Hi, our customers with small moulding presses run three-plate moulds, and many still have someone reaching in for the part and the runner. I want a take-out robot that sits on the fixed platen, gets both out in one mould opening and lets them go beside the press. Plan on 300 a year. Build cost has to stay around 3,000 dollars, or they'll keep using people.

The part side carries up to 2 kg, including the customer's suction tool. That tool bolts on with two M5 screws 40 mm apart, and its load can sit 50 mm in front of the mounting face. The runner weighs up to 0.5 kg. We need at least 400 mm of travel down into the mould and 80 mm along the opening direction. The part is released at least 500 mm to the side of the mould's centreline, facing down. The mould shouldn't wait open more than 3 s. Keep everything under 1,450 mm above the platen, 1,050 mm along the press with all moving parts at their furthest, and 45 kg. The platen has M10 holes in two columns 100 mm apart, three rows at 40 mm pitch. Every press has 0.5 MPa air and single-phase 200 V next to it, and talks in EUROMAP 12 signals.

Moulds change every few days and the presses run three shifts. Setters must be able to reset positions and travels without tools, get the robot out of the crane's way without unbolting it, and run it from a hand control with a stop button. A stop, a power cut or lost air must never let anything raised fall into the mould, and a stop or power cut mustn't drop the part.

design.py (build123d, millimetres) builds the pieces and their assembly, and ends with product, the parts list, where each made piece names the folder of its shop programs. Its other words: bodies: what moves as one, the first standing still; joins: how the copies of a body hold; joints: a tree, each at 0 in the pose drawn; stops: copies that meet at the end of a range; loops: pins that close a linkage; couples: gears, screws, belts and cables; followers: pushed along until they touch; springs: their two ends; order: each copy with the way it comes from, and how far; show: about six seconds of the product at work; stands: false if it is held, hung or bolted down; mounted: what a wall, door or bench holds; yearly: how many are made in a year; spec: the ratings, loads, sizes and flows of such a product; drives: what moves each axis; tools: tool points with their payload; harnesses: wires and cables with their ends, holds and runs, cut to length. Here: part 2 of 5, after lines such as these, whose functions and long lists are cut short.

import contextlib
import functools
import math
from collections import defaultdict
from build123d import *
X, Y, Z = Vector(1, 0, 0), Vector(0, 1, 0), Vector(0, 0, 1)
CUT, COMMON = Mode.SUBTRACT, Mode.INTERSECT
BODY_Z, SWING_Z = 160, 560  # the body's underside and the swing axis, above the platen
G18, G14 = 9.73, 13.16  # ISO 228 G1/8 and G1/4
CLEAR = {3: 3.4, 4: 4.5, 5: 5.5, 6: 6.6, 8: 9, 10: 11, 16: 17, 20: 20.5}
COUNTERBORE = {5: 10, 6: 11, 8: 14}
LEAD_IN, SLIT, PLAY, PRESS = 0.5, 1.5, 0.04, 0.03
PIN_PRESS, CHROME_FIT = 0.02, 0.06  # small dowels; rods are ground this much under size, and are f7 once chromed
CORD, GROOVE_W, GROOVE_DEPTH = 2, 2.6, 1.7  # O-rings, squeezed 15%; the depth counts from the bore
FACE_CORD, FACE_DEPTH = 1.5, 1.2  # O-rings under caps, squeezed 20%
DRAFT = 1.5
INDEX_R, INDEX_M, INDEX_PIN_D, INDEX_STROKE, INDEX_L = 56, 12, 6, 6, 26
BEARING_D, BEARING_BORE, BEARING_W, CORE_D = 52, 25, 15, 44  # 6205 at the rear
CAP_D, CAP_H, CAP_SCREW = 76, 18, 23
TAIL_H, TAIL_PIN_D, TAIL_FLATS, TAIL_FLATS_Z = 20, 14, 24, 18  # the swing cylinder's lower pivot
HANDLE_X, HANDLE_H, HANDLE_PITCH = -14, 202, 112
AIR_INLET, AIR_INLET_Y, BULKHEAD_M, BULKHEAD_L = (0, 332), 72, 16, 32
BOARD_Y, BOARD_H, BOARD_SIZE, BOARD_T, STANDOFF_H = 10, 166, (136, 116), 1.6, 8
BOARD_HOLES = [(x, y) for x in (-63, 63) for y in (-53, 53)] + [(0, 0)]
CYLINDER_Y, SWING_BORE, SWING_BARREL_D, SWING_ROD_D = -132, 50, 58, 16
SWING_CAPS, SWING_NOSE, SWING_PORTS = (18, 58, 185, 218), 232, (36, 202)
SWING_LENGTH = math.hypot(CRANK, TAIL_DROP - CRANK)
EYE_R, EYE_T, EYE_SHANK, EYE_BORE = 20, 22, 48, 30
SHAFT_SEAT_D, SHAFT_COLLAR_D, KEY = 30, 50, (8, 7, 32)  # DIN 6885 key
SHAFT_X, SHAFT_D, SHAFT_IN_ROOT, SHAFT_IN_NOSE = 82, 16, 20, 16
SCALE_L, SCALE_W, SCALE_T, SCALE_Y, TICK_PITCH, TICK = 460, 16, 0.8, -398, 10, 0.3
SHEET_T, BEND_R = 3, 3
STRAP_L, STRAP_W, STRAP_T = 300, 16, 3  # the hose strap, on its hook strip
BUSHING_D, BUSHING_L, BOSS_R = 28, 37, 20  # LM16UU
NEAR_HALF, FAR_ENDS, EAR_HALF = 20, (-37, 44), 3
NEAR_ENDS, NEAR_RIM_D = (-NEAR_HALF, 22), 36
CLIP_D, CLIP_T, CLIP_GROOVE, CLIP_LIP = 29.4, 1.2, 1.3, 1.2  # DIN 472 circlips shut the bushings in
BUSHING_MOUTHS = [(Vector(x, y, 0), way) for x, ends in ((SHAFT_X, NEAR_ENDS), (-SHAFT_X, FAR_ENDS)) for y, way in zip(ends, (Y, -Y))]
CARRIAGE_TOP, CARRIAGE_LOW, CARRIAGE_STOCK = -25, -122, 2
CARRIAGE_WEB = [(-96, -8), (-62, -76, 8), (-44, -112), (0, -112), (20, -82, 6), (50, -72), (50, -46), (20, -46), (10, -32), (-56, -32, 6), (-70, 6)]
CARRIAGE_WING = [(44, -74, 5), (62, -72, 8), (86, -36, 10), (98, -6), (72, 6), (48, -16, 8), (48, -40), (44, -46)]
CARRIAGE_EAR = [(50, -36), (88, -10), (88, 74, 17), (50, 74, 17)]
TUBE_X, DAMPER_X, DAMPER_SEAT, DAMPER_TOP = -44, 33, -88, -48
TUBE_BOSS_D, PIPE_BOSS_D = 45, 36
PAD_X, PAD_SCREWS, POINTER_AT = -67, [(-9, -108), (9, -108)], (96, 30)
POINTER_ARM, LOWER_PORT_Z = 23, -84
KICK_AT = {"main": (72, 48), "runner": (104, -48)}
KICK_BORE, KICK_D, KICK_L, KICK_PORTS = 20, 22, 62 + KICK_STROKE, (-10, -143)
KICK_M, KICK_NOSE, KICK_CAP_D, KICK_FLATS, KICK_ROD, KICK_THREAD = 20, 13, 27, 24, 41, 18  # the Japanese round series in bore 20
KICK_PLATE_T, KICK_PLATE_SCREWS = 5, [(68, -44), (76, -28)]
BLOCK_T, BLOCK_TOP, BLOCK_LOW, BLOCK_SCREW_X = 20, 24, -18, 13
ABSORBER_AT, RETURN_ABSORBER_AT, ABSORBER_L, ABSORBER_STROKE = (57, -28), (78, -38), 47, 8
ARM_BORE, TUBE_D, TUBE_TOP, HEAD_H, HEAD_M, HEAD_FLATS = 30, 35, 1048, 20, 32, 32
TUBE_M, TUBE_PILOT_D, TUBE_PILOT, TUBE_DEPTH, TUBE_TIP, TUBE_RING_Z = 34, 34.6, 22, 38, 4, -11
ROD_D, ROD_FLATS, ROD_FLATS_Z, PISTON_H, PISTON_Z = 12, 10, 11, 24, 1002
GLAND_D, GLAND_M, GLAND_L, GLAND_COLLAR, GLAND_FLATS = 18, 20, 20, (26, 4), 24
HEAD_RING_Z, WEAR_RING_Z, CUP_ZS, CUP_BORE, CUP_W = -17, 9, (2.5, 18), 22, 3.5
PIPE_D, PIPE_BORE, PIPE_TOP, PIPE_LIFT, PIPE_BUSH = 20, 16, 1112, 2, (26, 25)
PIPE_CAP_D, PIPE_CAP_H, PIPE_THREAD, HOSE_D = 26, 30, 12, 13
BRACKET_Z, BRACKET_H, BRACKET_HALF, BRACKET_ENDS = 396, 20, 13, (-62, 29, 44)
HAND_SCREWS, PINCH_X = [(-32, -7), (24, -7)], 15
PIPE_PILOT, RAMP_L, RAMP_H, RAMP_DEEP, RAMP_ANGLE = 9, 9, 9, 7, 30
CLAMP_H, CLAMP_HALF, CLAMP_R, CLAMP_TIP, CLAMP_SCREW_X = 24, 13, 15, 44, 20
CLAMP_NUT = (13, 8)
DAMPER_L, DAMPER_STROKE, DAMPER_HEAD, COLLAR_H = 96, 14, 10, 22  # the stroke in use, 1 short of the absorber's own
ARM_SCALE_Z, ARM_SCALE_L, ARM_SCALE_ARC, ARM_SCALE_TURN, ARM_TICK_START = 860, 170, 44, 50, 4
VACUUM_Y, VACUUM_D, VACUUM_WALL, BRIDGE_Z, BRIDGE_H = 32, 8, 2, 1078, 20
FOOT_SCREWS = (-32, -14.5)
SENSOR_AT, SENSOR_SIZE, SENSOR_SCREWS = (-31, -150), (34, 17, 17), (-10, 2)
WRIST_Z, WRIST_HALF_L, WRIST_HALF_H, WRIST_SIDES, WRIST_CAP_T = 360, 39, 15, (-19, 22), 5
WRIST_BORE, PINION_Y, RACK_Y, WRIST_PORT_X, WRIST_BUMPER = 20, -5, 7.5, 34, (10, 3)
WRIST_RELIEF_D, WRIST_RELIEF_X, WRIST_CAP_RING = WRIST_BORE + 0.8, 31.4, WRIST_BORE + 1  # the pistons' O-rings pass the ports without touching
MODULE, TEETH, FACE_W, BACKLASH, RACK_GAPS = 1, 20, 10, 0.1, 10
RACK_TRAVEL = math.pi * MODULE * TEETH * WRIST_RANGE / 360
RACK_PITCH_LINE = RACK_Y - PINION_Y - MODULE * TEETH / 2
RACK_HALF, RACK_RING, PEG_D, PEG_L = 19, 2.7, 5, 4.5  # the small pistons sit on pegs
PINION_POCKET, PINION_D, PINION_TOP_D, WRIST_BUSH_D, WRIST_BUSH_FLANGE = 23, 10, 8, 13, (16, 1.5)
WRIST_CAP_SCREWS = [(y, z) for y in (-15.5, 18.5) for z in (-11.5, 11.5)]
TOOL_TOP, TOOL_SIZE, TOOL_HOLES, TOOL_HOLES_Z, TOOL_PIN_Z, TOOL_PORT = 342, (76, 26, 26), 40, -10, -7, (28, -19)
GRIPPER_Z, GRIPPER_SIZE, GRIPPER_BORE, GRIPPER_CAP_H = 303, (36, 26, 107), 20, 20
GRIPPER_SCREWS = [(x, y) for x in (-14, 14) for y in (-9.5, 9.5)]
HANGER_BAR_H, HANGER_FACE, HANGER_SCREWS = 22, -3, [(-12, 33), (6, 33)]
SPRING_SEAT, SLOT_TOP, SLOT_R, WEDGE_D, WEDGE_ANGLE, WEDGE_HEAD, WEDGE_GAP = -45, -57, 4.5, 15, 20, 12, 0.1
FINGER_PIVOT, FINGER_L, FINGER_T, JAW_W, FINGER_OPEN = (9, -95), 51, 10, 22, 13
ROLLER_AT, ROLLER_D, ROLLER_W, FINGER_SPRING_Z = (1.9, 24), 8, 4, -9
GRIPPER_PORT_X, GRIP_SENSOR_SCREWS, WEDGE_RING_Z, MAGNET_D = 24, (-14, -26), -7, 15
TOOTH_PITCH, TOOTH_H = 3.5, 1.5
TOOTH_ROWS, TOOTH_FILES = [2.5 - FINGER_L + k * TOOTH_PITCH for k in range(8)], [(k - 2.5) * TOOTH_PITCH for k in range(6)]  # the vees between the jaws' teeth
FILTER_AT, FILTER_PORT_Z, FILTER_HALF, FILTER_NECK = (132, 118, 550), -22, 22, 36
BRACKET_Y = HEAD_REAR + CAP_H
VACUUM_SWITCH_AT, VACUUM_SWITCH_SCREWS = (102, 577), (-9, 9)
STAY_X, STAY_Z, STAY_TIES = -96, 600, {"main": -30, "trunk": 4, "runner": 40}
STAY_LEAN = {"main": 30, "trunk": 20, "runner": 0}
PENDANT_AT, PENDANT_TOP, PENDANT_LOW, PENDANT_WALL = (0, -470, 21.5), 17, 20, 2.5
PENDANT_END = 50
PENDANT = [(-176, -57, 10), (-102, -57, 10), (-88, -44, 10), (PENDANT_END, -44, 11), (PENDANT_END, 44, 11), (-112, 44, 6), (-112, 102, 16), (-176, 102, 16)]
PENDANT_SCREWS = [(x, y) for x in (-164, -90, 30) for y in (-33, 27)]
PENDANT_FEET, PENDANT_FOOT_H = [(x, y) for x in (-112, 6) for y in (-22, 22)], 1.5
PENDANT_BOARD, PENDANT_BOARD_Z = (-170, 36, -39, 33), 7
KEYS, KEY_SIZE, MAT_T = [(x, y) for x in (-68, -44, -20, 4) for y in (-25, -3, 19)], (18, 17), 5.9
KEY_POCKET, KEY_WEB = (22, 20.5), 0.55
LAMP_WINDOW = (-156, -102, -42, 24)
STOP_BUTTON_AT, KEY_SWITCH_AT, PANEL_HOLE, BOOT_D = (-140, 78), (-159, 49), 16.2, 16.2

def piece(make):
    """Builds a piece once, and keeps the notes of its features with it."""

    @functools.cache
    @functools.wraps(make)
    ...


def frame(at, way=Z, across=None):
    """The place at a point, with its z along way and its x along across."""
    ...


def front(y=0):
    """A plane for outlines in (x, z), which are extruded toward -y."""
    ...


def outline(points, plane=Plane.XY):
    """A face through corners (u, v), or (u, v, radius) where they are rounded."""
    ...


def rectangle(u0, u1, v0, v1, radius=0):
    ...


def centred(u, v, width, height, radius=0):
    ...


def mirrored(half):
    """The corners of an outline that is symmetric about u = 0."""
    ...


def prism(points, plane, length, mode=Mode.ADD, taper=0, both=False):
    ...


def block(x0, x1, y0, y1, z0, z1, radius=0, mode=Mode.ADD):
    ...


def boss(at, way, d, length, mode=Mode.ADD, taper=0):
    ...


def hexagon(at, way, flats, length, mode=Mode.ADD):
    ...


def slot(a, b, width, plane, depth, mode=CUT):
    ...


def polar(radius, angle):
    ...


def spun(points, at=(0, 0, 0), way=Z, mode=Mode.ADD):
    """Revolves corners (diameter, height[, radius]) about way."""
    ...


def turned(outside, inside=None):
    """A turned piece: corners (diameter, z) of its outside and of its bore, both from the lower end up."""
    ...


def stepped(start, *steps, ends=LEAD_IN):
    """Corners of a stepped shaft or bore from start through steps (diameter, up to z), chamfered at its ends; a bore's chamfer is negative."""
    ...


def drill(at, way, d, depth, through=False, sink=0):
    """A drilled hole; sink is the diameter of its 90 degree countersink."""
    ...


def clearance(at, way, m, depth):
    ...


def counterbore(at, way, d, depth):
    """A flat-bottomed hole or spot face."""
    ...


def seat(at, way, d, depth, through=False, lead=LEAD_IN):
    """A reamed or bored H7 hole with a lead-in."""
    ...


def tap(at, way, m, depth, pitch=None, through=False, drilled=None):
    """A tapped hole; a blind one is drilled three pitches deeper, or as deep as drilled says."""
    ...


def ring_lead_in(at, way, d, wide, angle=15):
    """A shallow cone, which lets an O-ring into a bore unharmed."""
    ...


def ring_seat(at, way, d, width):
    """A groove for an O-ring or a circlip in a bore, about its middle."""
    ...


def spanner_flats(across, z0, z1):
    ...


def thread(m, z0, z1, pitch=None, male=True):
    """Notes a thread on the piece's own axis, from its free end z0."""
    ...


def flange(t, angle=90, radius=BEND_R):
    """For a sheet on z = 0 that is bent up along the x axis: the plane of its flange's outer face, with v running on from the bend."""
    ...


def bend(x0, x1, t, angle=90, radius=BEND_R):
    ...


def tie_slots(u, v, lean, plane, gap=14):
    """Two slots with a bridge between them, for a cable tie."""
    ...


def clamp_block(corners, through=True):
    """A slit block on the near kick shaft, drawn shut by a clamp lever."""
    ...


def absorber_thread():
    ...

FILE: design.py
@piece
def make_runner_anchor():
    x, z = KICK_AT["runner"][0] - SHAFT_X, KICK_AT["runner"][1]
    with BuildPart() as part:
        clamp_block([(x + 10, z - 10, 4), (x + 10, z + 10, 3), (21, z + 17, 7), (21, BLOCK_TOP, 2), (2, BLOCK_TOP, 3), (-14, 10, 8), (-14, z + 3, 8), (x - 10, z - 10, 6)], False)
        clearance((x, -BLOCK_T / 2, z), Y, 8, BLOCK_T)
        absorber_thread()
    return part.part


# Carriages


@piece
def carriage_casting():
    """Parted at y = 0."""
    s = CARRIAGE_STOCK
    back = Plane(origin=(0, 0, 0), x_dir=X, z_dir=-Y)
    with BuildPart() as part:
        for x, d, low, top in ((TUBE_X, TUBE_BOSS_D, CARRIAGE_LOW, CARRIAGE_TOP), (0, PIPE_BOSS_D, CARRIAGE_LOW, CARRIAGE_TOP), (DAMPER_X, 27, DAMPER_SEAT, DAMPER_TOP + 2)):
            spun([(0, low - s - 1), (d, low - s + 0.5), (d, top + s - 0.5), (0, top + s + 1)], (x, 0, 0))
        prism(rectangle(-120, 120, CARRIAGE_LOW - s + 0.5, CARRIAGE_TOP + s - 0.5), back, 30, COMMON, taper=DRAFT, both=True)
        prism(CARRIAGE_WEB, back, 11, taper=3, both=True)
        prism(CARRIAGE_WING, back, NEAR_HALF + s, taper=DRAFT, both=True)
        prism(CARRIAGE_EAR, back, EAR_HALF + 1, taper=3, both=True)
        prism(rectangle(80, POINTER_AT[0] + 6, 0, POINTER_AT[1] + s, 2), back, 7, taper=3, both=True)
        prism(rectangle(PAD_X - s, -52, CARRIAGE_LOW + 3, -97, 3), back, 16, taper=DRAFT, both=True)
        for way, near, far in ((-Y, -NEAR_ENDS[0], -FAR_ENDS[0]), (Y, NEAR_ENDS[1], FAR_ENDS[1])):
            boss((SHAFT_X, 0, 0), way, 2 * BOSS_R, near + s, taper=DRAFT)
            boss((-SHAFT_X, 0, 0), way, 2 * BOSS_R, far + s, taper=DRAFT)
    return part.part


@piece
def make_carriage():
    top, low, s = CARRIAGE_TOP, CARRIAGE_LOW, CARRIAGE_STOCK
    with BuildPart() as part:
        add(carriage_casting())
        for side in (1, -1):
            block(30, 110, *sorted((side * NEAR_HALF, side * 30)), -90, 30, mode=CUT)
            x, z = KICK_AT["main"]
            counterbore((x, side * (EAR_HALF + 1), z), -side * Y, 31, 1)
        clearance((x, -EAR_HALF, z), Y, KICK_M, 2 * EAR_HALF)
        boss((SHAFT_X, 0, 0), Y, NEAR_RIM_D, NEAR_ENDS[1] + s)
        counterbore((SHAFT_X, NEAR_ENDS[1] + s, 0), -Y, 2 * BOSS_R, s)
        counterbore((-SHAFT_X, FAR_ENDS[0] - s, 0), Y, 2 * BOSS_R, s)
        counterbore((-SHAFT_X, FAR_ENDS[1] + s, 0), -Y, 2 * BOSS_R, s)
        seat((-SHAFT_X, FAR_ENDS[0], 0), Y, BUSHING_D - PRESS, FAR_ENDS[1] - FAR_ENDS[0], through=True)
        seat((SHAFT_X, NEAR_ENDS[0], 0), Y, BUSHING_D - PRESS, NEAR_ENDS[1] - NEAR_ENDS[0], through=True)
        for mouth, way in BUSHING_MOUTHS:
            ring_seat(mouth + way * (CLIP_LIP + CLIP_GROOVE / 2), way, CLIP_D, CLIP_GROOVE)
        tap((ABSORBER_AT[0], NEAR_HALF, ABSORBER_AT[1]), -Y, 10, 2 * NEAR_HALF, 1, through=True)
        for x, z in KICK_PLATE_SCREWS:
            tap((x, -NEAR_HALF, z), Y, 5, 13)
        for x, d in ((TUBE_X, TUBE_D + 1), (0, 38)):
            counterbore((x, 0, top + 12), -Z, d, 12)
        for x, d in ((TUBE_X, 46), (0, 38)):
            counterbore((x, 0, low - s), Z, d, s)
        # The carriage is the arm cylinder's lower head, with the tube's pilot, thread and floor, and the packing behind a screwed gland
        seat((TUBE_X, 0, top), -Z, TUBE_PILOT_D, TUBE_PILOT + 1, lead=0)
        ring_seat((TUBE_X, 0, top + TUBE_RING_Z), -Z, TUBE_PILOT_D + 2 * GROOVE_DEPTH, GROOVE_W)
        tap((TUBE_X, 0, top - TUBE_PILOT - 1), -Z, TUBE_M, TUBE_DEPTH - TUBE_PILOT - TUBE_TIP, 1.5, drilled=TUBE_DEPTH - TUBE_PILOT - 1)
        drill((TUBE_X, 0, low), Z, ROD_D + 3, top - low - TUBE_DEPTH + 1, through=True)
        tap((TUBE_X, 0, low), Z, GLAND_M, 11, 1, drilled=13)
        seat((TUBE_X, 0, low), Z, GLAND_D, GLAND_L + 5, lead=0)
        counterbore((TUBE_X, 23, LOWER_PORT_Z), -Y, 17, 3)
        tap((TUBE_X, 20, LOWER_PORT_Z), -Y, G18, 9, drilled=17, through=True)
        seat((0, 0, low), Z, PIPE_BUSH[0], top - low, through=True)
        counterbore((DAMPER_X, 0, DAMPER_SEAT - 2 * s), Z, 28, 2 * s)
        tap((DAMPER_X, 0, DAMPER_SEAT), Z, 14, 26, 1.5, through=True, drilled=32)
        counterbore((DAMPER_X, 0, DAMPER_TOP + 6), -Z, 16, DAMPER_TOP + 6 - DAMPER_SEAT - 26)
        block(-90, PAD_X, -20, 20, low - 5, -92, mode=CUT)
        for y, z in PAD_SCREWS:
            tap((PAD_X, y, z), X, 4, 9)
        x, z = POINTER_AT
        block(x - 7.5, 110, -10, 10, z, z + 5, mode=CUT)
        tap((x, 0, z), -Z, 3, 8)
    return part.part


@piece
def make_pointer():
    """Its tip is bent over the scale; the screw is at y = -POINTER_ARM."""
    with BuildPart() as part:
        prism([(-5, 0), (-5, -POINTER_ARM - 5, 2), (5, -POINTER_ARM - 5, 2), (5, 0)], Plane.XY, 1)
        boss((0, -POINTER_ARM, 0), Z, CLEAR[3], 1, CUT)
        bend(-5, 5, 1, 45, 1)
        prism([(-5, 0), (5, 0), (5, 6), (0, 13, 0.6), (-5, 6)], flange(1, 45, 1), 1)
    return part.part


@piece
def make_kick_plate():
    x, y = KICK_AT["runner"]
    with BuildPart() as part:
        prism([(61, -50, 4), (x - 12, y - 16, 6), (x + 16, y - 16, 10), (x + 16, y + 16, 10), (90, -30, 6), (84, -20, 3), (70, -20, 4), (61, -36, 4)], Plane.XY, KICK_PLATE_T)
        boss((x, y, 0), Z, CLEAR[KICK_M], KICK_PLATE_T, CUT)
        for x, y in KICK_PLATE_SCREWS:
            boss((x, y, 0), Z, CLEAR[5], KICK_PLATE_T, CUT)
    return part.part


LOCK_PIN_Z = BRACKET_Z + BRACKET_H / 2 - SWING_Z


@piece
def make_sensor_plate():
    """Carries the arm-up switch and the drop lock."""
    with BuildPart() as part:
        prism([(-56, -166, 3), (15, -166, 3), (15, -101, 3), (-20, -101, 6), (-56, -124, 4)], Plane.XY, SHEET_T)
        for x, y in PAD_SCREWS:
            boss((x, y, 0), Z, CLEAR[4], SHEET_T, CUT)
        slot((-46, -133), (-26, -133), 4, Plane.XY, SHEET_T)
        tap((0, LOCK_PIN_Z, 0), Z, 10, SHEET_T, 1, through=True)
        for x in SENSOR_SCREWS:
            tap((SENSOR_AT[0] + x, SENSOR_AT[1], 0), Z, 3, SHEET_T, through=True)
    return part.part


# Arms

TUBE_LOW = SWING_Z + CARRIAGE_TOP - TUBE_DEPTH
ROD_LOW = BRACKET_Z + BRACKET_H - 5


@piece
def make_cylinder_tube():
    """Its pilot squares it in the carriage and takes the O-ring; the thread draws its tip tight onto the floor."""
    length = TUBE_TOP - TUBE_LOW
    with BuildPart() as part:
        foot = stepped(0, (TUBE_M - 2, TUBE_TIP), (TUBE_M, TUBE_DEPTH - TUBE_PILOT), ends=0)
        pilot = stepped(TUBE_DEPTH - TUBE_PILOT + 1, (TUBE_PILOT_D - PLAY, TUBE_DEPTH + 0.5), ends=0)
        turned([*foot, *pilot, *stepped(TUBE_DEPTH + 1.5, (TUBE_D, length), ends=0)], stepped(0, (ARM_BORE, length), ends=0))
        thread(TUBE_M, TUBE_TIP, TUBE_DEPTH - TUBE_PILOT - 0.5, 1.5)
        tap((0, 0, length), -Z, HEAD_M, 11, 1, drilled=12.6)
        ring_lead_in((0, 0, length - 12.6), -Z, ARM_BORE, HEAD_M - 1)
        ring_lead_in((0, 0, 0), Z, ARM_BORE, ARM_BORE + 0.8)
    return part.part


def ring_groove(bore, z, land):
    """Steps of a piston up to the far side of its O-ring groove, whose middle is at z."""
    return (land, z - GROOVE_W / 2), (bore - 2 * GROOVE_DEPTH, z + GROOVE_W / 2)


@piece
def make_cylinder_head():
    land = ARM_BORE - 0.1
    with BuildPart() as part:
        turned(stepped(-21, *ring_groove(ARM_BORE, HEAD_RING_Z, land), (land, -9), (HEAD_M, -2), (HEAD_M - 1.6, 0), (TUBE_D, HEAD_H), ends=0.8))
        thread(HEAD_M, -9, -2, 1)
        spanner_flats(HEAD_FLATS, HEAD_H - 14, HEAD_H)
        drill((0, 0, -21), Z, 6, 33)
        counterbore((0, TUBE_D / 2, HEAD_H / 2), -Y, 16, 2)
        tap((0, TUBE_D / 2 - 2, HEAD_H / 2), -Y, G18, 9, drilled=15)
    return part.part


@piece
def make_piston():
    """A lip seal faces each way, with the wear ring between them. The holes on top take a pin spanner."""
    land, (low, high) = ARM_BORE - 0.4, CUP_ZS
    with BuildPart() as part:
        turned(stepped(0, (land, low), (CUP_BORE, low + CUP_W), (land, WEAR_RING_Z), (ARM_BORE - 3, WEAR_RING_Z + 6), (land, high), (CUP_BORE, high + CUP_W), (land, PISTON_H)))
        tap((0, 0, 0), Z, 8, 16)
        for side in (1, -1):
            drill((side * 7.5, 0, PISTON_H), -Z, 3, 4)
    return part.part


@piece
def make_rod_gland():
    """Guides the rod, and unscrews from below when the packing is renewed."""
    d, h = GLAND_COLLAR
    with BuildPart() as part:
        turned(stepped(-h, (d, 0), (GLAND_M - 1.6, 2), (GLAND_M, 9), (GLAND_D - 0.02, GLAND_L)))
        thread(GLAND_M, 9, 2, 1)
        seat((0, 0, GLAND_L), -Z, ROD_D, GLAND_L + h, through=True, lead=0)
        spanner_flats(GLAND_FLATS, -h, 0)
    return part.part


def arm_ticks():
    """The height of each tick on an arm's scale, and its length in degrees."""
    return [(5 + k * TICK_PITCH, 18 if k % 5 else 32) for k in range(ARM_SCALE_L // TICK_PITCH)]


@piece
def make_arm_scale():
    """Lies round the cylinder tube, beside the stop clamp that is set by it."""
    r = TUBE_D / 2
    with BuildPart() as part:
        revolve(outline(rectangle(r, r + SCALE_T, 0, ARM_SCALE_L), Plane.XZ), Axis.Z, ARM_SCALE_ARC)
        for z, arc in arm_ticks():
            revolve(Rot(0, 0, ARM_TICK_START) * outline(centred(r + SCALE_T, z, 2 * TICK, TICK), Plane.XZ), Axis.Z, arc, mode=CUT)
    return part.part


@piece
def make_piston_rod():
    length = PISTON_Z - ROD_LOW
    with BuildPart() as part:
        turned(stepped(0, (ROD_D - CHROME_FIT, length), (6.2, length + 2.5), (8, length + 14), ends=0.8))
        thread(8, length + 14, length + 2.5)
        spanner_flats(ROD_FLATS, ROD_FLATS_Z - 4, ROD_FLATS_Z + 4)
        tap((0, 0, 0), Z, 6, 14)
    return part.part


@piece
def make_guide_pipe():
    length = PIPE_TOP - BRACKET_Z - PIPE_LIFT
    with BuildPart() as part:
        turned(stepped(0, (PIPE_D - CHROME_FIT, length)), stepped(0, (PIPE_BORE, length), ends=0))
        thread(PIPE_D, length, length - PIPE_THREAD - 2, 1)
        thread(PIPE_D, 0, BRACKET_H - PIPE_PILOT - PIPE_LIFT + 1, 1)
    return part.part


@piece
def make_pipe_cap():
    with BuildPart() as part:
        turned(stepped(0, (PIPE_CAP_D, PIPE_CAP_H), ends=1), stepped(0, (HOSE_D, PIPE_CAP_H), ends=0))
        tap((0, 0, 0), Z, PIPE_D, PIPE_THREAD + 2, 1)
    return part.part


@piece
def make_stop_clamp():
    r, half = CLAMP_R, CLAMP_HALF
    with BuildPart() as part:
        prism([(-r, -r, r - 0.5), (6, -r, 8), (12, -half, 8), (CLAMP_TIP, -half, 9), (CLAMP_TIP, half, 9), (12, half, 8), (6, r, 8), (-r, r, r - 0.5)], Plane.XY, CLAMP_H)
        seat((0, 0, CLAMP_H), -Z, PIPE_D, CLAMP_H, through=True)
        clearance((CLAMP_SCREW_X, half, CLAMP_H / 2), -Y, 6, half - SLIT / 2)
        clearance((CLAMP_SCREW_X, 0, CLAMP_H / 2), -Y, 6, half)
        seat((CLAMP_SCREW_X, -half, CLAMP_H / 2), Y, *CLAMP_NUT)
        block(0, CLAMP_TIP, -SLIT / 2, SLIT / 2, 0, CLAMP_H, mode=CUT)
    return part.part


@piece
def make_end_bracket():
    """Joins rod and pipe; its tongue strikes the absorber on the way up. The pipe is screwed in, and the pinch screw locks its thread."""
    (x0, step, x1), half, h = BRACKET_ENDS, BRACKET_HALF, BRACKET_H
    with BuildPart() as part:
        block(x0, x1, -half, half, 0, h + RAMP_H, 2)
        block(x0 + RAMP_L, x1, -half, half, h, h + RAMP_H, mode=CUT)
        rise = RAMP_DEEP / math.tan(math.radians(RAMP_ANGLE))  # the ramp pushes the drop lock's pin back when the arm is lifted without air
        prism([(x0, h + RAMP_H - rise), (x0 + RAMP_DEEP, h + RAMP_H), (x0, h + RAMP_H)], front(half), 2 * half, CUT)
        block(step, x1, -half, half, 0, h - 6, mode=CUT)
        seat((0, 0, h), -Z, PIPE_D + 0.02, PIPE_PILOT)
        tap((0, 0, h - PIPE_PILOT), -Z, PIPE_D, h - PIPE_PILOT, 1, through=True)
        seat((TUBE_X, 0, h), -Z, ROD_D + 0.2, BRACKET_Z + h - ROD_LOW, lead=0)
        clearance((TUBE_X, 0, 0), Z, 6, h)
        counterbore((TUBE_X, 0, 0), Z, COUNTERBORE[6], 7)
        for x, y in HAND_SCREWS:
            tap((x, y, 0), Z, 5, 12)
        clearance((PINCH_X, -half, h / 2), Y, 4, half - SLIT / 2)
        tap((PINCH_X, 0, h / 2), Y, 4, half, through=True)
        for x in FOOT_SCREWS:
            tap((x, half, h / 2), -Y, 4, 9)
        drill((x0, 0, h / 2), X, 9, 7)  # the drop lock's pin falls in with room all round
        block(0, x1, -SLIT / 2, SLIT / 2, 0, h, mode=CUT)
    return part.part


VACUUM_ENDS = (BRACKET_Z + 12, BRIDGE_Z + 10)


@piece
def make_vacuum_pipe():
    with BuildPart() as part:
        length = VACUUM_ENDS[1] - VACUUM_ENDS[0]
        boss((0, 0, 0), Z, VACUUM_D, length)
        boss((0, 0, 0), Z, VACUUM_D - 2 * VACUUM_WALL, length, CUT)
    return part.part


@piece
def make_pipe_bridge():
    with BuildPart() as part:
        prism(mirrored([(14, -16, 8), (14, 12, 10), (9, VACUUM_Y + 8, 3)]), Plane.XY, BRIDGE_H)
        seat((0, 0, 0), Z, PIPE_D, BRIDGE_H, through=True)
        counterbore((0, VACUUM_Y, 0), Z, VACUUM_D + 0.1, VACUUM_ENDS[1] - BRIDGE_Z + 0.5)
        drill((0, VACUUM_Y, 0), Z, 4, 17.5)
        tap((0, VACUUM_Y + 8, 15), -Y, 5, 5, drilled=8)
        tap((0, -16, BRIDGE_H / 2), Y, 5, 7, through=True)
    return part.part


@piece
def make_vacuum_foot():
    y0, y1, h = BRACKET_HALF, VACUUM_Y + 11, BRACKET_H
    with BuildPart() as part:
        prism([(-38, y0, 1), (8, y0, 1), (8, y1, 2), (-7, y1, 2), (-7, y0 + 5, 3.5), (-38, y0 + 5, 1)], Plane.XY, h)
        counterbore((0, VACUUM_Y, h), -Z, VACUUM_D + 0.1, BRACKET_Z + h - VACUUM_ENDS[0])
        drill((0, VACUUM_Y, h), -Z, 4, 16)
        tap((0, y1, 6), -Y, 5, 6, drilled=11)
        for x in FOOT_SCREWS:
            clearance((x, y0 + 5, h / 2), -Y, 4, 5)
    return part.part


# Wrist

ADAPTER_H = BRACKET_Z - WRIST_Z - WRIST_HALF_H
# Each throttle's place, the way its needle points, and its outlet
WRIST_PORTS = {"wrist A": (Vector(-WRIST_PORT_X, WRIST_SIDES[1], 0), Y, -X), "wrist B": (Vector(WRIST_PORT_X, RACK_Y, WRIST_HALF_H), Z, Y)}
WRIST_PISTON_L = WRIST_HALF_L - RACK_TRAVEL / 2 - RACK_HALF - WRIST_BUMPER[1]


@piece
def make_wrist_adapter():
    """Its notch lets the wrist's tubes out of the guide pipe."""
    with BuildPart() as part:
        prism([(-38, -14, 2), (30, -14, 2), (30, 0, 2), (13, 0, 2), (13, -9, 5.5), (-13, -9, 5.5), (-13, 0, 2), (-38, 0, 2)], Plane.XY, ADAPTER_H)
        slot((-5, ADAPTER_H / 2), (5, ADAPTER_H / 2), 9, front(-8), 6)
        for x, y in HAND_SCREWS:
            clearance((x, y, ADAPTER_H), -Z, 5, ADAPTER_H)
    return part.part


@piece
def make_wrist_housing():
    (y0, y1), half, h = WRIST_SIDES, WRIST_HALF_L, WRIST_HALF_H
    floor = -FACE_W / 2 - WRIST_BUSH_FLANGE[1]
    with BuildPart() as part:
        block(-half, half, y0, y1, -h, h)
        for z in (-6, 6):
            block(-half, half, y0, y0 + 1, z - 2, z + 2, mode=CUT)
        for side in (1, -1):
            counterbore((side * half, RACK_Y, 0), -side * X, WRIST_CAP_RING + 2 * FACE_CORD + 0.2, FACE_DEPTH)
            counterbore((side * (half - FACE_DEPTH), RACK_Y, 0), -side * X, WRIST_RELIEF_D, half - FACE_DEPTH - WRIST_RELIEF_X)
            ring_lead_in((side * WRIST_RELIEF_X, RACK_Y, 0), -side * X, WRIST_BORE, WRIST_RELIEF_D, 30)
            for y, z in WRIST_CAP_SCREWS:
                tap((side * half, y, z), -side * X, 3, 7)
        for at, way, _ in WRIST_PORTS.values():
            tap(at, -way, 5, 6, through=True)
        seat((half - FACE_DEPTH, RACK_Y, 0), -X, WRIST_BORE, 2 * half - FACE_DEPTH, through=True, lead=0)
        seat((0, PINION_Y, h), -Z, PINION_POCKET, h - floor)
        seat((0, PINION_Y, floor), -Z, WRIST_BUSH_D, h + floor, through=True, lead=0)
        for x, y in HAND_SCREWS:
            clearance((x, y, -h), Z, 5, 2 * h)
            counterbore((x, y, -h), Z, COUNTERBORE[5], 6)
    return part.part


@piece
def make_wrist_cap():
    half_w = (WRIST_SIDES[1] - WRIST_SIDES[0]) / 2
    with BuildPart() as part:
        block(-half_w, half_w, -WRIST_HALF_H, WRIST_HALF_H, 0, WRIST_CAP_T, 2)
        for y, z in WRIST_CAP_SCREWS:
            clearance((y - sum(WRIST_SIDES) / 2, z, WRIST_CAP_T), -Z, 3, WRIST_CAP_T)
    return part.part


@piece
def make_wrist_piston():
    """One goes in from each end, so that no O-ring crosses the pinion's pocket. A bumper on its nose meets the cap."""
    land = WRIST_BORE - 0.15
    with BuildPart() as part:
        turned(stepped(0, *ring_groove(WRIST_BORE, RACK_RING, land), (land, 6.5), (WRIST_BUMPER[0] + 2, WRIST_PISTON_L), ends=0.3))
        seat((0, 0, 0), Z, PEG_D, PEG_L + 0.5, lead=0)
    return part.part


@piece
def make_rack():
    """Along z, with its teeth toward +x."""
    land, pitch, flank = WRIST_BORE - 0.08, math.pi * MODULE, math.tan(math.radians(20))
    tip, root = RACK_PITCH_LINE + MODULE, RACK_PITCH_LINE - 1.25 * MODULE
    with BuildPart() as part:
        turned(stepped(-RACK_HALF - PEG_L, (PEG_D + PRESS, -RACK_HALF), (land, RACK_HALF), (PEG_D + PRESS, RACK_HALF + PEG_L)))
        block(tip, land, -land, land, -RACK_HALF, RACK_HALF, mode=CUT)
        for k in range(RACK_GAPS):
            z = (k - (RACK_GAPS - 1) / 2) * pitch
            wide, narrow = (pitch / 4 + (x - RACK_PITCH_LINE) * flank for x in (tip, root))
            prism([(root, z - narrow), (tip, z - wide), (tip, z + wide), (root, z + narrow)], front(land), 2 * land, CUT)
    return part.part


@piece
def make_pinion():
    pitch_r = MODULE * TEETH / 2
    base_r, tip_r, root_r = pitch_r * math.cos(math.radians(20)), pitch_r + MODULE, pitch_r - 1.25 * MODULE
    involute = lambda r: math.degrees(math.tan(math.acos(base_r / r)) - math.acos(base_r / r))
    half_gap = lambda r: 90 / TEETH + math.degrees(BACKLASH / 2 / pitch_r) + involute(r) - involute(pitch_r)
    low = TOOL_TOP - WRIST_Z - 13
    with BuildPart() as part:
        turned(stepped(low, (PINION_D - PLAY, -FACE_W / 2), (2 * tip_r, FACE_W / 2), (14, WRIST_BORE / 2 - 0.2), (PINION_TOP_D - PLAY, WRIST_HALF_H - 1)))
        with BuildSketch(mode=Mode.PRIVATE) as gap:
            with BuildLine():
                flanks = [ThreePointArc(*[polar(r, side * half_gap(r)) for r in (base_r, pitch_r + 0.2, tip_r + 0.2)]) for side in (1, -1)]
                Line(flanks[0] @ 1, flanks[1] @ 1)
                Polyline(flanks[0] @ 0, polar(root_r, half_gap(base_r) - 0.8), polar(root_r, 0.8 - half_gap(base_r)), flanks[1] @ 0)
            make_face()
        with BuildSketch():
            with PolarLocations(0, TEETH, 180 / TEETH):
                add(gap.sketch)
        extrude(amount=FACE_W / 2, both=True, mode=CUT)
        seat((0, -PINION_D / 2, TOOL_TOP + TOOL_PIN_Z - WRIST_Z), Y, 3 - PIN_PRESS, PINION_D, through=True, lead=0)
    return part.part


@piece
def make_pinion_bush():
    h = WRIST_HALF_H - WRIST_BORE / 2
    with BuildPart() as part:
        turned(stepped(0, (PINION_POCKET + 0.04, h)), stepped(0, (PINION_TOP_D, h), ends=0))
    return part.part


@piece
def make_thrust_washer():
    h = WRIST_Z - WRIST_HALF_H - TOOL_TOP - 0.1
    with BuildPart() as part:
        turned(stepped(0, (24, h), ends=0.3), stepped(0, (PINION_D + 0.2, h), ends=0))
    return part.part


@piece
def make_tool_block():
    length, width, h = TOOL_SIZE
    x, z = TOOL_PORT
    with BuildPart() as part:
        block(-length / 2, length / 2, -width / 2, width / 2, -h, 0, 1.5)
        seat((0, 0, 0), -Z, PINION_D, 14)
        seat((0, -width / 2, TOOL_PIN_Z), Y, 3 - PIN_PRESS, width, through=True, lead=0.3)
        for side in (1, -1):  # the suction tool's face: two M5
            tap((side * TOOL_HOLES / 2, -width / 2, TOOL_HOLES_Z), Y, 5, 12)
        tap((length / 2, 0, z), -X, 5, 6.5, drilled=length / 2)  # vacuum passage, plugged
        tap((x, width / 2, z), -Y, 5, 6, drilled=width / 2)
        tap((0, 0, -h), Z, 5, 5.5, drilled=8)
    return part.part


# Gripper


@piece
def make_gripper_hanger():
    """From its top face. The channel leads tube and cable out of the guide pipe."""
    low, half = GRIPPER_Z + GRIPPER_CAP_H + 4 - BRACKET_Z, BRACKET_HALF
    with BuildPart() as part:
        prism([(-46, 0), (-46, -HANGER_BAR_H, 2), (-24, -HANGER_BAR_H, 3.2), (-24, low, 2), (16, low, 2), (16, -HANGER_BAR_H, 3.2), (46, -HANGER_BAR_H, 2), (46, 0)], front(half), 2 * half)
        block(-50, 50, HANGER_FACE, half, low, -HANGER_BAR_H, mode=CUT)
        prism([(-9, 5), (-9, -30), (50, -30), (50, -12), (14, -12, 4), (14, 5)], front(half), half - HANGER_FACE, CUT)
        for x, y in HAND_SCREWS:
            clearance((x, y, 0), -Z, 5, HANGER_BAR_H)
        for x, z in HANGER_SCREWS:
            clearance((x, -half, GRIPPER_Z + z - BRACKET_Z), Y, 5, half + HANGER_FACE)
    return part.part


@piece
def make_gripper_cap():
    half, h = GRIPPER_SIZE[1] / 2, GRIPPER_CAP_H
    with BuildPart() as part:
        block(-43, GRIPPER_PORT_X, -half, half, 0, h, 2)
        block(-19, 13, HANGER_FACE, HANGER_FACE + 8, h, h + 21, 2)
        counterbore((0, 0, 0), Z, 14, 1)
        drill((0, 0, 0), Z, 4, h / 2 + 1)
        tap((GRIPPER_PORT_X, 0, h / 2), -X, 5, 6, drilled=GRIPPER_PORT_X)
        for x, y in GRIPPER_SCREWS:
            clearance((x, y, 0), Z, 3, h)
        for x, z in HANGER_SCREWS:
            tap((x, HANGER_FACE, z), Y, 5, 8, through=True)
    return part.part

@piece
def make_gripper_body():
    width, depth, h = GRIPPER_SIZE
    with BuildPart() as part:
        block(-width / 2, width / 2, -depth / 2, depth / 2, -h, 0)
        prism(rectangle(-FINGER_T / 2 - 0.1, FINGER_T / 2 + 0.1, -h - 10, SLOT_TOP, SLOT_R), Plane.YZ, width, CUT, both=True)
        counterbore((0, 0, 0), -Z, GRIPPER_BORE + 2 * FACE_CORD + 0.2, FACE_DEPTH)
        seat((0, 0, -FACE_DEPTH), -Z, GRIPPER_BORE, -SPRING_SEAT - FACE_DEPTH, lead=0.3)
        seat((0, 0, SPRING_SEAT), -Z, WEDGE_D, 32, lead=0)
        for side in (1, -1):
            seat((side * FINGER_PIVOT[0], -depth / 2, FINGER_PIVOT[1]), Y, 4 - PIN_PRESS, depth, through=True, lead=0.3)
        for x, y in GRIPPER_SCREWS:
            tap((x, y, 0), -Z, 3, 7)
        for z in GRIP_SENSOR_SCREWS:
            tap((width / 2, -7, z), -X, 3, 6)
    return part.part


def roller_centre(opened):
    """Where a finger's roller lies in the gripper, as (x, z)."""
    turned_by = Vector(*ROLLER_AT).rotate(Axis.Z, opened)
    return FINGER_PIVOT[0] + turned_by.X, FINGER_PIVOT[1] + turned_by.Y


def wedge_apex(opened):
    x, z = roller_centre(opened)
    angle = math.radians(WEDGE_ANGLE)
    return z - (x - ROLLER_D / 2 / math.cos(angle)) / math.tan(angle)


GRIP_STROKE = wedge_apex(FINGER_OPEN) - wedge_apex(0)


@piece
def make_gripper_piston():
    land = GRIPPER_BORE - 0.2
    with BuildPart() as part:
        turned(stepped(-WEDGE_HEAD, *ring_groove(GRIPPER_BORE, WEDGE_RING_Z, land), (land, 0), ends=0.3))
        counterbore((0, 0, 0), -Z, MAGNET_D + 0.1, 3.2)  # for the magnet that the switch reads
        seat((0, 0, -WEDGE_HEAD), Z, PEG_D, PEG_L + 0.5, lead=0)
    return part.part


WEDGE_STEM = WEDGE_D - 0.15  # the spring's room breathes past it


def wedge_height(d):
    return wedge_apex(FINGER_OPEN) + WEDGE_GAP + d / 2 / math.tan(math.radians(WEDGE_ANGLE))


@piece
def make_wedge():
    tip, peg, top = 2.4, PEG_D - PLAY, PEG_L - WEDGE_HEAD
    with BuildPart() as part:
        turned([(tip, wedge_height(tip)), *stepped(wedge_height(WEDGE_STEM), (WEDGE_STEM, -WEDGE_HEAD), (peg, top - LEAD_IN), ends=0), (peg - 2 * LEAD_IN, top)])
    return part.part


@piece
def make_finger():
    """About its pivot, closed. Crossed vees leave pointed teeth: a sprue nests between two rows, which bite against the kick."""
    x, z = ROLLER_AT
    grip = 0.05 - FINGER_PIVOT[0]
    with BuildPart() as part:
        prism([(grip, -FINGER_L), (-2, -FINGER_L, 2), (5, -12, 10), (x + 3.5, z + 3.5, 3.3), (x - 3.2, z + 3.5, 3.3), (-5, 2, 8), (-5, -13, 5.5), (grip, -19, 1)], front(JAW_W / 2), JAW_W)
        for side in (1, -1):
            block(-20, 20, *sorted((side * FINGER_T / 2, side * JAW_W)), -14.5, 40, mode=CUT)
        block(-20, 20, -ROLLER_W / 2 - 0.1, ROLLER_W / 2 + 0.1, z - 6, 40, mode=CUT)
        vee = lambda at: [(grip + TOOTH_H, at), (grip - 0.1, at + TOOTH_H + 0.1), (grip - 0.1, at - TOOTH_H - 0.1)]
        for height in TOOTH_ROWS:
            prism(vee(height), front(JAW_W), 2 * JAW_W, CUT)
        for y in TOOTH_FILES:
            prism(vee(y), Plane.XY.offset(-FINGER_L), FINGER_L, CUT)
        seat((0, -FINGER_T / 2, 0), Y, 4.05, FINGER_T, through=True, lead=0)
        seat((x, -FINGER_T / 2, z), Y, 3 - PIN_PRESS, FINGER_T, through=True, lead=0)
        counterbore((-5, 0, FINGER_SPRING_Z), X, 6, 3)
    return part.part


@piece
def make_roller():
    with BuildPart() as part:
        turned(stepped(0, (ROLLER_D, ROLLER_W), ends=0.3), stepped(0, (3.1, ROLLER_W), ends=0))
    return part.part


# Sheet brackets on the body

FILTER_BEND_Z = FILTER_AT[2] + SHEET_T + BEND_R
STAY_BEND_X = STAY_X + SHEET_T + BEND_R


@piece
def make_filter_bracket():
    """x as on the robot; y runs down its upright leg to the bend."""
    x, y, _ = FILTER_AT
    axis = FILTER_BEND_Z - SWING_Z
    shelf = y - BRACKET_Y - SHEET_T - BEND_R
    with BuildPart() as part:
        prism([(x + 26, 0), (x - 26, 0), (x - 26, -5, 1.5), (x - 31, -5, 1.5), (x - 31, 8, 3), (40, axis + 31, 10), (14, axis + 31, 4), (14, axis - 31, 4), (x - 12, axis - 31, 6), (x + 26, -14, 4)], Plane.XY, SHEET_T)
        bend(x - 26, x + 26, SHEET_T)
        prism([(x - 26, 0), (x + 26, 0), (x + 26, shelf + 24, 12), (x - 26, shelf + 24, 12)], flange(SHEET_T), SHEET_T)
        boss(flange(SHEET_T).from_local_coords((x, shelf, 0)), -Y, FILTER_NECK + 0.5, SHEET_T, CUT)
        for side in (1, -1):
            boss((CAP_SCREW, axis + side * CAP_SCREW, 0), Z, CLEAR[5], SHEET_T, CUT)
        for dx in VACUUM_SWITCH_SCREWS:
            boss((VACUUM_SWITCH_AT[0] + dx, FILTER_BEND_Z - VACUUM_SWITCH_AT[1], 0), Z, CLEAR[3], SHEET_T, CUT)
    return part.part


@piece
def make_tube_stay():
    """x runs up from the swing axis; y runs along its leg to the bend."""
    middle = STAY_Z - SWING_Z
    reach = lambda y: BRACKET_Y - BEND_R - y
    with BuildPart() as part:
        prism([(middle + 19, 0), (middle + 19, -24, 6), (31, STAY_BEND_X + 34, 8), (31, STAY_BEND_X + 14, 4), (-31, STAY_BEND_X + 14, 4), (-31, STAY_BEND_X + 36, 6), (middle - 19, -14, 8), (middle - 19, 0)], Plane.XY, SHEET_T)
        bend(middle - 19, middle + 19, SHEET_T)
        end = reach(min(STAY_TIES.values())) + 16
        prism([(middle - 19, 0), (middle + 19, 0), (middle + 12, end, 5), (middle - 12, end, 5)], flange(SHEET_T), SHEET_T)
        for name, y in STAY_TIES.items():
            tie_slots(middle, reach(y), 90 - STAY_LEAN[name], flange(SHEET_T))
        for side in (1, -1):
            boss((side * CAP_SCREW, STAY_BEND_X + CAP_SCREW, 0), Z, CLEAR[5], SHEET_T, CUT)
    return part.part


# Boards and pendant


@piece
def make_control_board():
    with BuildPart() as part:
        prism(centred(0, 0, *BOARD_SIZE), Plane.XY, BOARD_T)
        for x, y in BOARD_HOLES:
            boss((x, y, 0), Z, 3.2, BOARD_T, CUT)
    return part.part


@piece
def make_pendant_board():
    with BuildPart() as part:
        block(*PENDANT_BOARD, 0, BOARD_T)
        for x, y in PENDANT_SCREWS:
            boss((x, y, 0), Z, 3.2, BOARD_T, CUT)
    return part.part


@piece
def pendant_form(side, inset=0):
    """The outside of the upper (1) or lower (-1) shell; with an inset, the room in it."""
    height = (PENDANT_TOP if side > 0 else PENDANT_LOW) - inset
    rim = outline(PENDANT)
    rim = Face(rim.outer_wire().offset_2d(-inset)) if inset else rim
    with BuildPart() as part:
        extrude(rim if rim.normal_at().Z * side > 0 else -rim, height, taper=2)
        fillet(part.faces().sort_by(Axis.Z)[-1 if side > 0 else 0].edges(), 4 - inset)
        for x, y in PENDANT_FEET if side < 0 else []:
            boss((x, y, -height), -Z, 20 - 2 * inset, PENDANT_FOOT_H, taper=5)
    return part.part


@piece
def make_pendant_top():
    ceiling = PENDANT_TOP - PENDANT_WALL
    down = Plane(origin=(0, 0, PENDANT_TOP), x_dir=X, z_dir=-Z)
    x0, x1, y0, y1 = LAMP_WINDOW
    with BuildPart() as part:
        add(pendant_form(1))
        add(pendant_form(1, PENDANT_WALL), mode=CUT)
        for x, y in PENDANT_SCREWS:
            boss((x, y, ceiling), -Z, 6.4, ceiling - PENDANT_BOARD_Z - BOARD_T, taper=1)
            boss((x, y, PENDANT_BOARD_Z + BOARD_T), Z, 2.3, ceiling + 0.6 - PENDANT_BOARD_Z - BOARD_T, CUT)
        for x, y in KEYS:
            prism(centred(x, -y, KEY_SIZE[0] + 0.8, KEY_SIZE[1] + 0.8, 2.4), down, PENDANT_WALL, CUT, taper=2)
        prism(rectangle(x0, x1, -y1, -y0, 3), down, 1, CUT)
        prism(rectangle(x0 + 4, x1 - 4, 4 - y1, -y0 - 4, 3), down, PENDANT_WALL, CUT, taper=2)
        for x, y in (STOP_BUTTON_AT, KEY_SWITCH_AT):  # IEC 60947-5-1 16 mm panel holes
            boss((x, y, ceiling), Z, PANEL_HOLE, PENDANT_WALL, CUT)
        boss((PENDANT_END - 5, 0, 0), X, BOOT_D, 6, CUT)
    return part.part


@piece
def make_pendant_base():
    floor = PENDANT_WALL - PENDANT_LOW
    with BuildPart() as part:
        add(pendant_form(-1))
        add(pendant_form(-1, PENDANT_WALL), mode=CUT)
        for x, y in PENDANT_SCREWS:  # screw wells that carry the board
            boss((x, y, floor), Z, 10.6, PENDANT_BOARD_Z - floor, taper=1)
            boss((x, y, -PENDANT_LOW), Z, 7.2, PENDANT_LOW + PENDANT_BOARD_Z - 2, CUT, taper=1)
            boss((x, y, PENDANT_BOARD_Z - 2), Z, 3.2, 2, CUT)
        boss((PENDANT_END - 5, 0, 0), X, BOOT_D, 6, CUT)
    return part.part


@piece
def make_key_mat():
    """Its grid is held between board and shell. Each key hangs in a thin web, 0.3 over its switch."""
    xs, ys = zip(*KEYS)
    rise = PENDANT_TOP + 1.5 - PENDANT_BOARD_Z - BOARD_T
    with BuildPart() as part:
        block(min(xs) - 12, max(xs) + 12, min(ys) - 11.5, max(ys) + 11.5, 0, MAT_T, 3)
        for x, y in KEYS:
            prism(centred(x, y, *KEY_SIZE, 2), Plane.XY.offset(MAT_T), rise - MAT_T, taper=2)
            prism(centred(x, y, *KEY_POCKET, 4), Plane.XY, MAT_T - KEY_WEB, CUT)
    return part.part


@piece
def make_lamp_window():
    x0, x1, y0, y1 = LAMP_WINDOW
    with BuildPart() as part:
        prism(centred(0, 0, x1 - x0 - 0.5, y1 - y0 - 0.5, 3), Plane.XY, 1)
    return part.part


# Standard parts

CAP_HEADS = {3: (5.5, 2.5), 4: (7, 3), 5: (8.5, 4), 6: (10, 5), 8: (13, 6), 10: (16, 8)}  # ISO 4762: head, key
WASHERS = {12: (13, 24, 2.5), 16: (17, 30, 3)}  # ISO 7089


@piece
def make_cap_screw(m, length):
    head, key = CAP_HEADS[m]
    with BuildPart() as part:
        turned(stepped(-length, (m, 0), (head, m), ends=m / 10))
        hexagon((0, 0, m), -Z, key, 0.55 * m, CUT)
    return part.part


@piece
def make_round_head_screw(m, length, head, height):
    with BuildPart() as part:
        turned([(0.7 * m, -length), (m, 0.15 * m - length), (m, 0), (head, 0), (head, 0.3 * height), (0.82 * head, 0.72 * height), (0.5 * head, height)])
        hexagon((0, 0, height), -Z, 0.6 * m, 0.6 * height, CUT)
    return part.part


@piece
def make_countersunk_screw(m, length):
    with BuildPart() as part:
        turned([(m - 1, -length), (m, 0.5 - length), (m, -0.62 * m), (2.24 * m, 0)])
        hexagon((0, 0, 0), -Z, 0.62 * m, 0.4 * m, CUT)
    return part.part


@piece
def make_set_screw(m, length):
    with BuildPart() as part:
        turned(stepped(-length, (m, 0)))
        hexagon((0, 0, 0), -Z, m / 2, 2.3, CUT)
    return part.part


@piece
def make_nut(m, flats, height):
    with BuildPart() as part:
        prism([polar(flats / math.sqrt(3), 60 * k) for k in range(6)], Plane.XY, height)
        spun([(m, 0), (flats, 0), (flats + 1.7 * height, height / 2), (flats, height), (m, height)], mode=COMMON)
    return part.part


@piece
def make_hex_screw(m, length, flats, height):
    with BuildPart() as part:
        turned(stepped(-length, (m, height)))
        hexagon((0, 0, 0), Z, flats, height)
    return part.part


@piece
def make_lip_seal():
    """Its lips open toward +z."""
    inner, outer, h = CUP_BORE, ARM_BORE, CUP_W - 0.5
    with BuildPart() as part:
        spun([(inner, 0), (outer - 0.8, 0), (outer + 0.3, h), (outer - 2, h), ((inner + outer) / 2, h / 2), (inner + 2, h), (inner - 0.3, h)])
    return part.part


@piece
def make_ring(bore, outside, height, chamfer=0, bore_chamfer=0):
    """A washer, bush, bearing ring, magnet or dowel."""
    with BuildPart() as part:
        turned(stepped(0, (outside, height), ends=chamfer), stepped(0, (bore, height), ends=-bore_chamfer))
    return part.part


@piece
def make_wrist_bush():
    """DIN 1850 form V. The pinion hangs on its flange."""
    (d, t), length = WRIST_BUSH_FLANGE, WRIST_HALF_H - FACE_W / 2
    with BuildPart() as part:
        turned(stepped(0, (WRIST_BUSH_D + PRESS, length - t), (d, length), ends=0.3), stepped(0, (PINION_D + 0.02, length), ends=0))
    return part.part


@piece
def make_circlip():
    """DIN 472, as it sits in its groove."""
    with BuildPart() as part:
        boss((0, 0, 0), Z, CLIP_D, CLIP_T)
        boss((0, 0, 0), Z, CLIP_D - 5.8, CLIP_T, CUT)
        block(0, CLIP_D, -4, 4, 0, CLIP_T, mode=CUT)
        for side in (1, -1):
            boss((11.2, side * 4.4, 0), Z, 4.8, CLIP_T)
            boss((11.2, side * 4.4, 0), Z, 2, CLIP_T, CUT)
    return part.part


@piece
def make_o_ring(bore, cord=CORD):
    with BuildPart() as part:
        Torus((bore + cord) / 2, cord / 2)
    return part.part


@piece
def make_e_clip(groove, outside, t):
    with BuildPart() as part:
        boss((0, 0, 0), Z, outside, t)
        boss((0, 0, 0), Z, groove, t, CUT)
        block(0, outside, -0.42 * groove, 0.42 * groove, 0, t, mode=CUT)
    return part.part


@piece
def make_key():
    width, height, length = KEY
    with BuildPart() as part:
        slot((0, (width - length) / 2), (0, (length - width) / 2), width, Plane.XY, height, Mode.ADD)
    return part.part


@piece
def make_locknut():
    with BuildPart() as part:
        turned([(32, 0), (38, 2.5), (38, 10.5)], stepped(0, (BEARING_BORE, 10.5), ends=0))
        with PolarLocations(19, 4):
            Box(4, 5, 30, mode=CUT)
    return part.part


@piece
def make_clamp_lever(stud):
    with BuildPart() as part:
        turned([(5, -stud), (6, 0.5 - stud), (6, 0), (11, 0), (11, 8), (13, 9), (13, 29, 2), (7, 29), (7, 32)])
        prism([(0, 18), (46, 30, 2), (56, 31, 3), (55, 39, 3), (0, 28)], front(3.5), 7)
    return part.part


@piece
def make_index_body():
    """From its nose down."""
    with BuildPart() as part:
        turned(stepped(-INDEX_L, (INDEX_M, 0)))
        hexagon((0, 0, -INDEX_L), Z, 14, 6)
        boss((0, 0, 0), -Z, INDEX_PIN_D + PLAY, INDEX_L, CUT)
        thread(INDEX_M, 0, 6 - INDEX_L, 1.5)
    return part.part


@piece
def make_index_knob():
    with BuildPart() as part:
        turned([(12, -INDEX_L - 19), (25, -INDEX_L - 17, 2), (25, -INDEX_L - 11, 1), (14, -INDEX_L - 8), (14, -INDEX_L), (INDEX_PIN_D - 0.02, -INDEX_L), (INDEX_PIN_D - 0.02, INDEX_STROKE - 0.5), (INDEX_PIN_D - 1, INDEX_STROKE)])
    return part.part


@piece
def make_handle():
    half = HANDLE_PITCH / 2
    with BuildPart() as part:
        prism(mirrored([(half + 10, 42, 12), (half + 10, 0), (half - 9, 0), (half - 12, 32, 8)]), front(12), 24)
        for side in (1, -1):
            boss((side * half, 0, 0), Z, CLEAR[6], 42, CUT)
            boss((side * half, 0, 10), Z, COUNTERBORE[6], 32, CUT)
    return part.part


@piece
def make_eye_bolt():
    with BuildPart() as part:
        turned([(6, -10), (6, 0), (15, 0), (12, 6)])
        with Locations(frame((0, 0, 17), Y)):
            Torus(11, 3)
    return part.part


@piece
def make_hose_strap():
    """As it lies flat on its hook strip while the robot runs."""
    with BuildPart() as part:
        block(-STRAP_L / 2, STRAP_L / 2, -STRAP_W / 2, STRAP_W / 2, 0, STRAP_T, 3)
    return part.part


@piece
def make_standoff():
    with BuildPart() as part:
        hexagon((0, 0, 0), Z, 5.5, STANDOFF_H)
        boss((0, 0, 0), -Z, 3, 6)
        boss((0, 0, STANDOFF_H), -Z, 3, 6, CUT)
    return part.part


# Bought pneumatics

# Elbows: thread, its length, body diameter, height of the outlet, its reach, height of a throttle's needle
ELBOWS = {"Elbow M5": (5, 3.5, 9, 9, 15, 0), "Wrist throttle": (5, 3.5, 9, 8, 15, 19), "Throttle": (G18, 6, 14, 13, 23, 30), "Inlet elbow": (BULKHEAD_M, BULKHEAD_L, 20, 27, 28, 0)}


@piece
def make_elbow(name):
    """A push-in elbow on its port's face; the tube leaves along +x."""
    m, length, d, height, reach, needle = ELBOWS[name]
    with BuildPart() as part:
        turned([(m, -length), (m, 0), (d - 1, 0), (d - 1, 3), (d, 3), (d, height + d / 2 + 0.5, 1), *([(d / 3, height + d / 2 + 0.5), (d / 3, needle - 3), (0.6 * d, needle - 3), (0.6 * d, needle)] if needle else [(d / 2, height + d / 2 + 0.5)])])
        hexagon((0, 0, 0), Z, d - 0.8, 3)
        spun([(0, 0), (d - 1, 0), (d - 1, reach - 3), (d - 3, reach - 3), (d - 3, reach - 1.5), (d - 0.5, reach - 1.5), (d - 0.5, reach), (0, reach)], (0, 0, height), X)
    return part.part


@piece
def make_swing_barrel():
    """Along z from its tail eye, whose pin lies along y."""
    z0, z1, z2, z3 = SWING_CAPS
    d = SWING_BARREL_D
    with BuildPart() as part:
        turned(stepped(z0, (d, z1), (d - 1.6, z1 + 1), (d, z2), (d - 1.6, z2 + 1), (d, z3), (30, SWING_NOSE), ends=1.5))
        prism(mirrored([(15, -15, 14.5), (15, z0 + 1)]), front(10), 20)
        boss((0, -10, 0), Y, TAIL_PIN_D, 20, CUT)
        boss((0, 0, 50), Z, SWING_ROD_D + 0.06, SWING_NOSE, CUT)
        for z in SWING_PORTS:
            counterbore((d / 2, 0, z), -X, 17, 1.5)
            tap((d / 2 - 1.5, 0, z), -X, G18, 8)
    return part.part


@piece
def make_swing_rod():
    tip = SWING_LENGTH - EYE_SHANK + 18
    with BuildPart() as part:
        turned(stepped(50, (SWING_ROD_D, tip - 30), (14, tip), ends=1))
        thread(14, tip, tip - 30, 1.5)
    return part.part


@piece
def make_band_switch():
    r = SWING_BARREL_D / 2
    with BuildPart() as part:
        boss((0, 0, -4), Z, 2 * r + 1.2, 8)
        block(r - 2, r + 9, -4.5, 4.5, -11, 11, 1)
        boss((0, 0, -11), Z, 2 * r, 22, CUT)
    return part.part


@piece
def make_kick_barrel():
    """Along z from its mounting shoulder, ports toward +x."""
    with BuildPart() as part:
        turned(stepped(-KICK_L, (KICK_CAP_D, 18 - KICK_L), (KICK_D, -19), (KICK_CAP_D, 0), (KICK_M, KICK_NOSE), ends=1))
        spanner_flats(KICK_FLATS, -KICK_L, 0)
        thread(KICK_M, KICK_NOSE, 2, 1.5)
        boss((0, 0, 22 - KICK_L), Z, 8.06, KICK_L + KICK_NOSE, CUT)
        for z in KICK_PORTS:
            tap((KICK_FLATS / 2, 0, z), -X, G18, 7, through=True)
    return part.part


@piece
def make_kick_rod():
    with BuildPart() as part:
        turned(stepped(22 - KICK_L, (8, KICK_ROD)))
        thread(8, KICK_ROD, KICK_ROD - KICK_THREAD)
    return part.part


@piece
def make_plunger_body(m, pitch, length, bore, depth, ends=1):
    """The threaded body of a shock absorber, with a rod at one end or at both."""
    with BuildPart() as part:
        turned(stepped(0, (m, length)))
        for z, way in ((length, -Z), (0, Z))[:ends]:
            boss((0, 0, z), way, bore + 0.06, depth, CUT)
        thread(m, 0, length, pitch)
    return part.part


@piece
def make_damper_rod():
    with BuildPart() as part:
        turned(stepped(0, (12, DAMPER_HEAD), (4, DAMPER_HEAD + 35)))
    return part.part


@piece
def make_lock_barrel():
    with BuildPart() as part:
        turned(stepped(-34, (16, 0), (10, SHEET_T + 3.5)))
        thread(10, SHEET_T + 3.5, 0, 1)
        boss((0, 0, -22), Z, 5.06, 30, CUT)
        tap((0, 0, -34), Z, 5, 5)
    return part.part


@piece
def make_filter_body():
    """From the face under its panel nut; the gauge looks toward +x."""
    half = FILTER_HALF
    with BuildPart() as part:
        turned([(22, -150), (45, -149, 8), (45, -56), (FILTER_NECK, -56), (FILTER_NECK, 12)])
        thread(FILTER_NECK, 12, 1, 1.5)
        block(-half, half, -half, half, -42, 0, 4)
        block(-half - 2, half + 2, -half - 2, half + 2, -57, -40, 9)
        block(half - 1, half + 9, -17, 17, -36, -2, 2)
        boss((half + 9, 0, -19), -X, 28, 1.5, CUT)
        dial = Plane(origin=(half + 7.5, 0, -19), x_dir=Y, z_dir=X)
        for angle in range(-45, 226, 27):
            slot(polar(10, angle), polar(12.5, angle), 0.6, dial.offset(-TICK), TICK)
        slot(polar(-3, 90), polar(9, 90), 1.2, dial, 0.8, Mode.ADD)
        boss(dial.origin, X, 4, 1.2)
        for angle in (-50, 40, 130, 220):
            way = Vector(*polar(1, angle))
            slot((0, -128), (0, -80), 8, Plane(origin=way * 20.5, x_dir=Z.cross(way), z_dir=way), 4)
        for side in (1, -1):
            tap((0, side * half, FILTER_PORT_Z), -side * Y, G14, 12)
    return part.part


@piece
def make_filter_knob():
    with BuildPart() as part:
        turned([(34, 12), (34, 30), (33, 62, 3)])
        with Locations((0, 0, 48)), PolarLocations(17.3, 14):
            Cylinder(1.4, 30, mode=CUT)
    return part.part


@piece
def make_filter_drain():
    with BuildPart() as part:
        turned(stepped(-182, (17, -172), (20, -160), (22, -150), ends=1))
    return part.part


@piece
def make_air_nipple():
    with BuildPart() as part:
        turned(stepped(-10, (G14, 0), (13, 22), (10, 27), (13, 31), (11, 40)), stepped(-10, (7, 40), ends=0))
        hexagon((0, 0, 0), Z, 17, 9)
        boss((0, 0, 0), Z, 7, 9, CUT)
        thread(G14, -10, 0)
    return part.part


BRANCHES = (40, 76, 24)  # the two outlets of the branch fitting along it, and their reach


@piece
def make_air_branch():
    first, second, reach = BRANCHES
    with BuildPart() as part:
        turned(stepped(-10, (G14, 0), (13, first - 11), (19, first + 11), (13, second - 9), (16, second + 9)))
        hexagon((0, 0, 0), Z, 17, 12)
        hexagon((0, 0, first + 13), Z, 15, 9)
        boss((0, 0, first), X, 15, reach)
        boss((0, 0, second), -X, 12, reach)
        thread(G14, -10, 0)
    return part.part
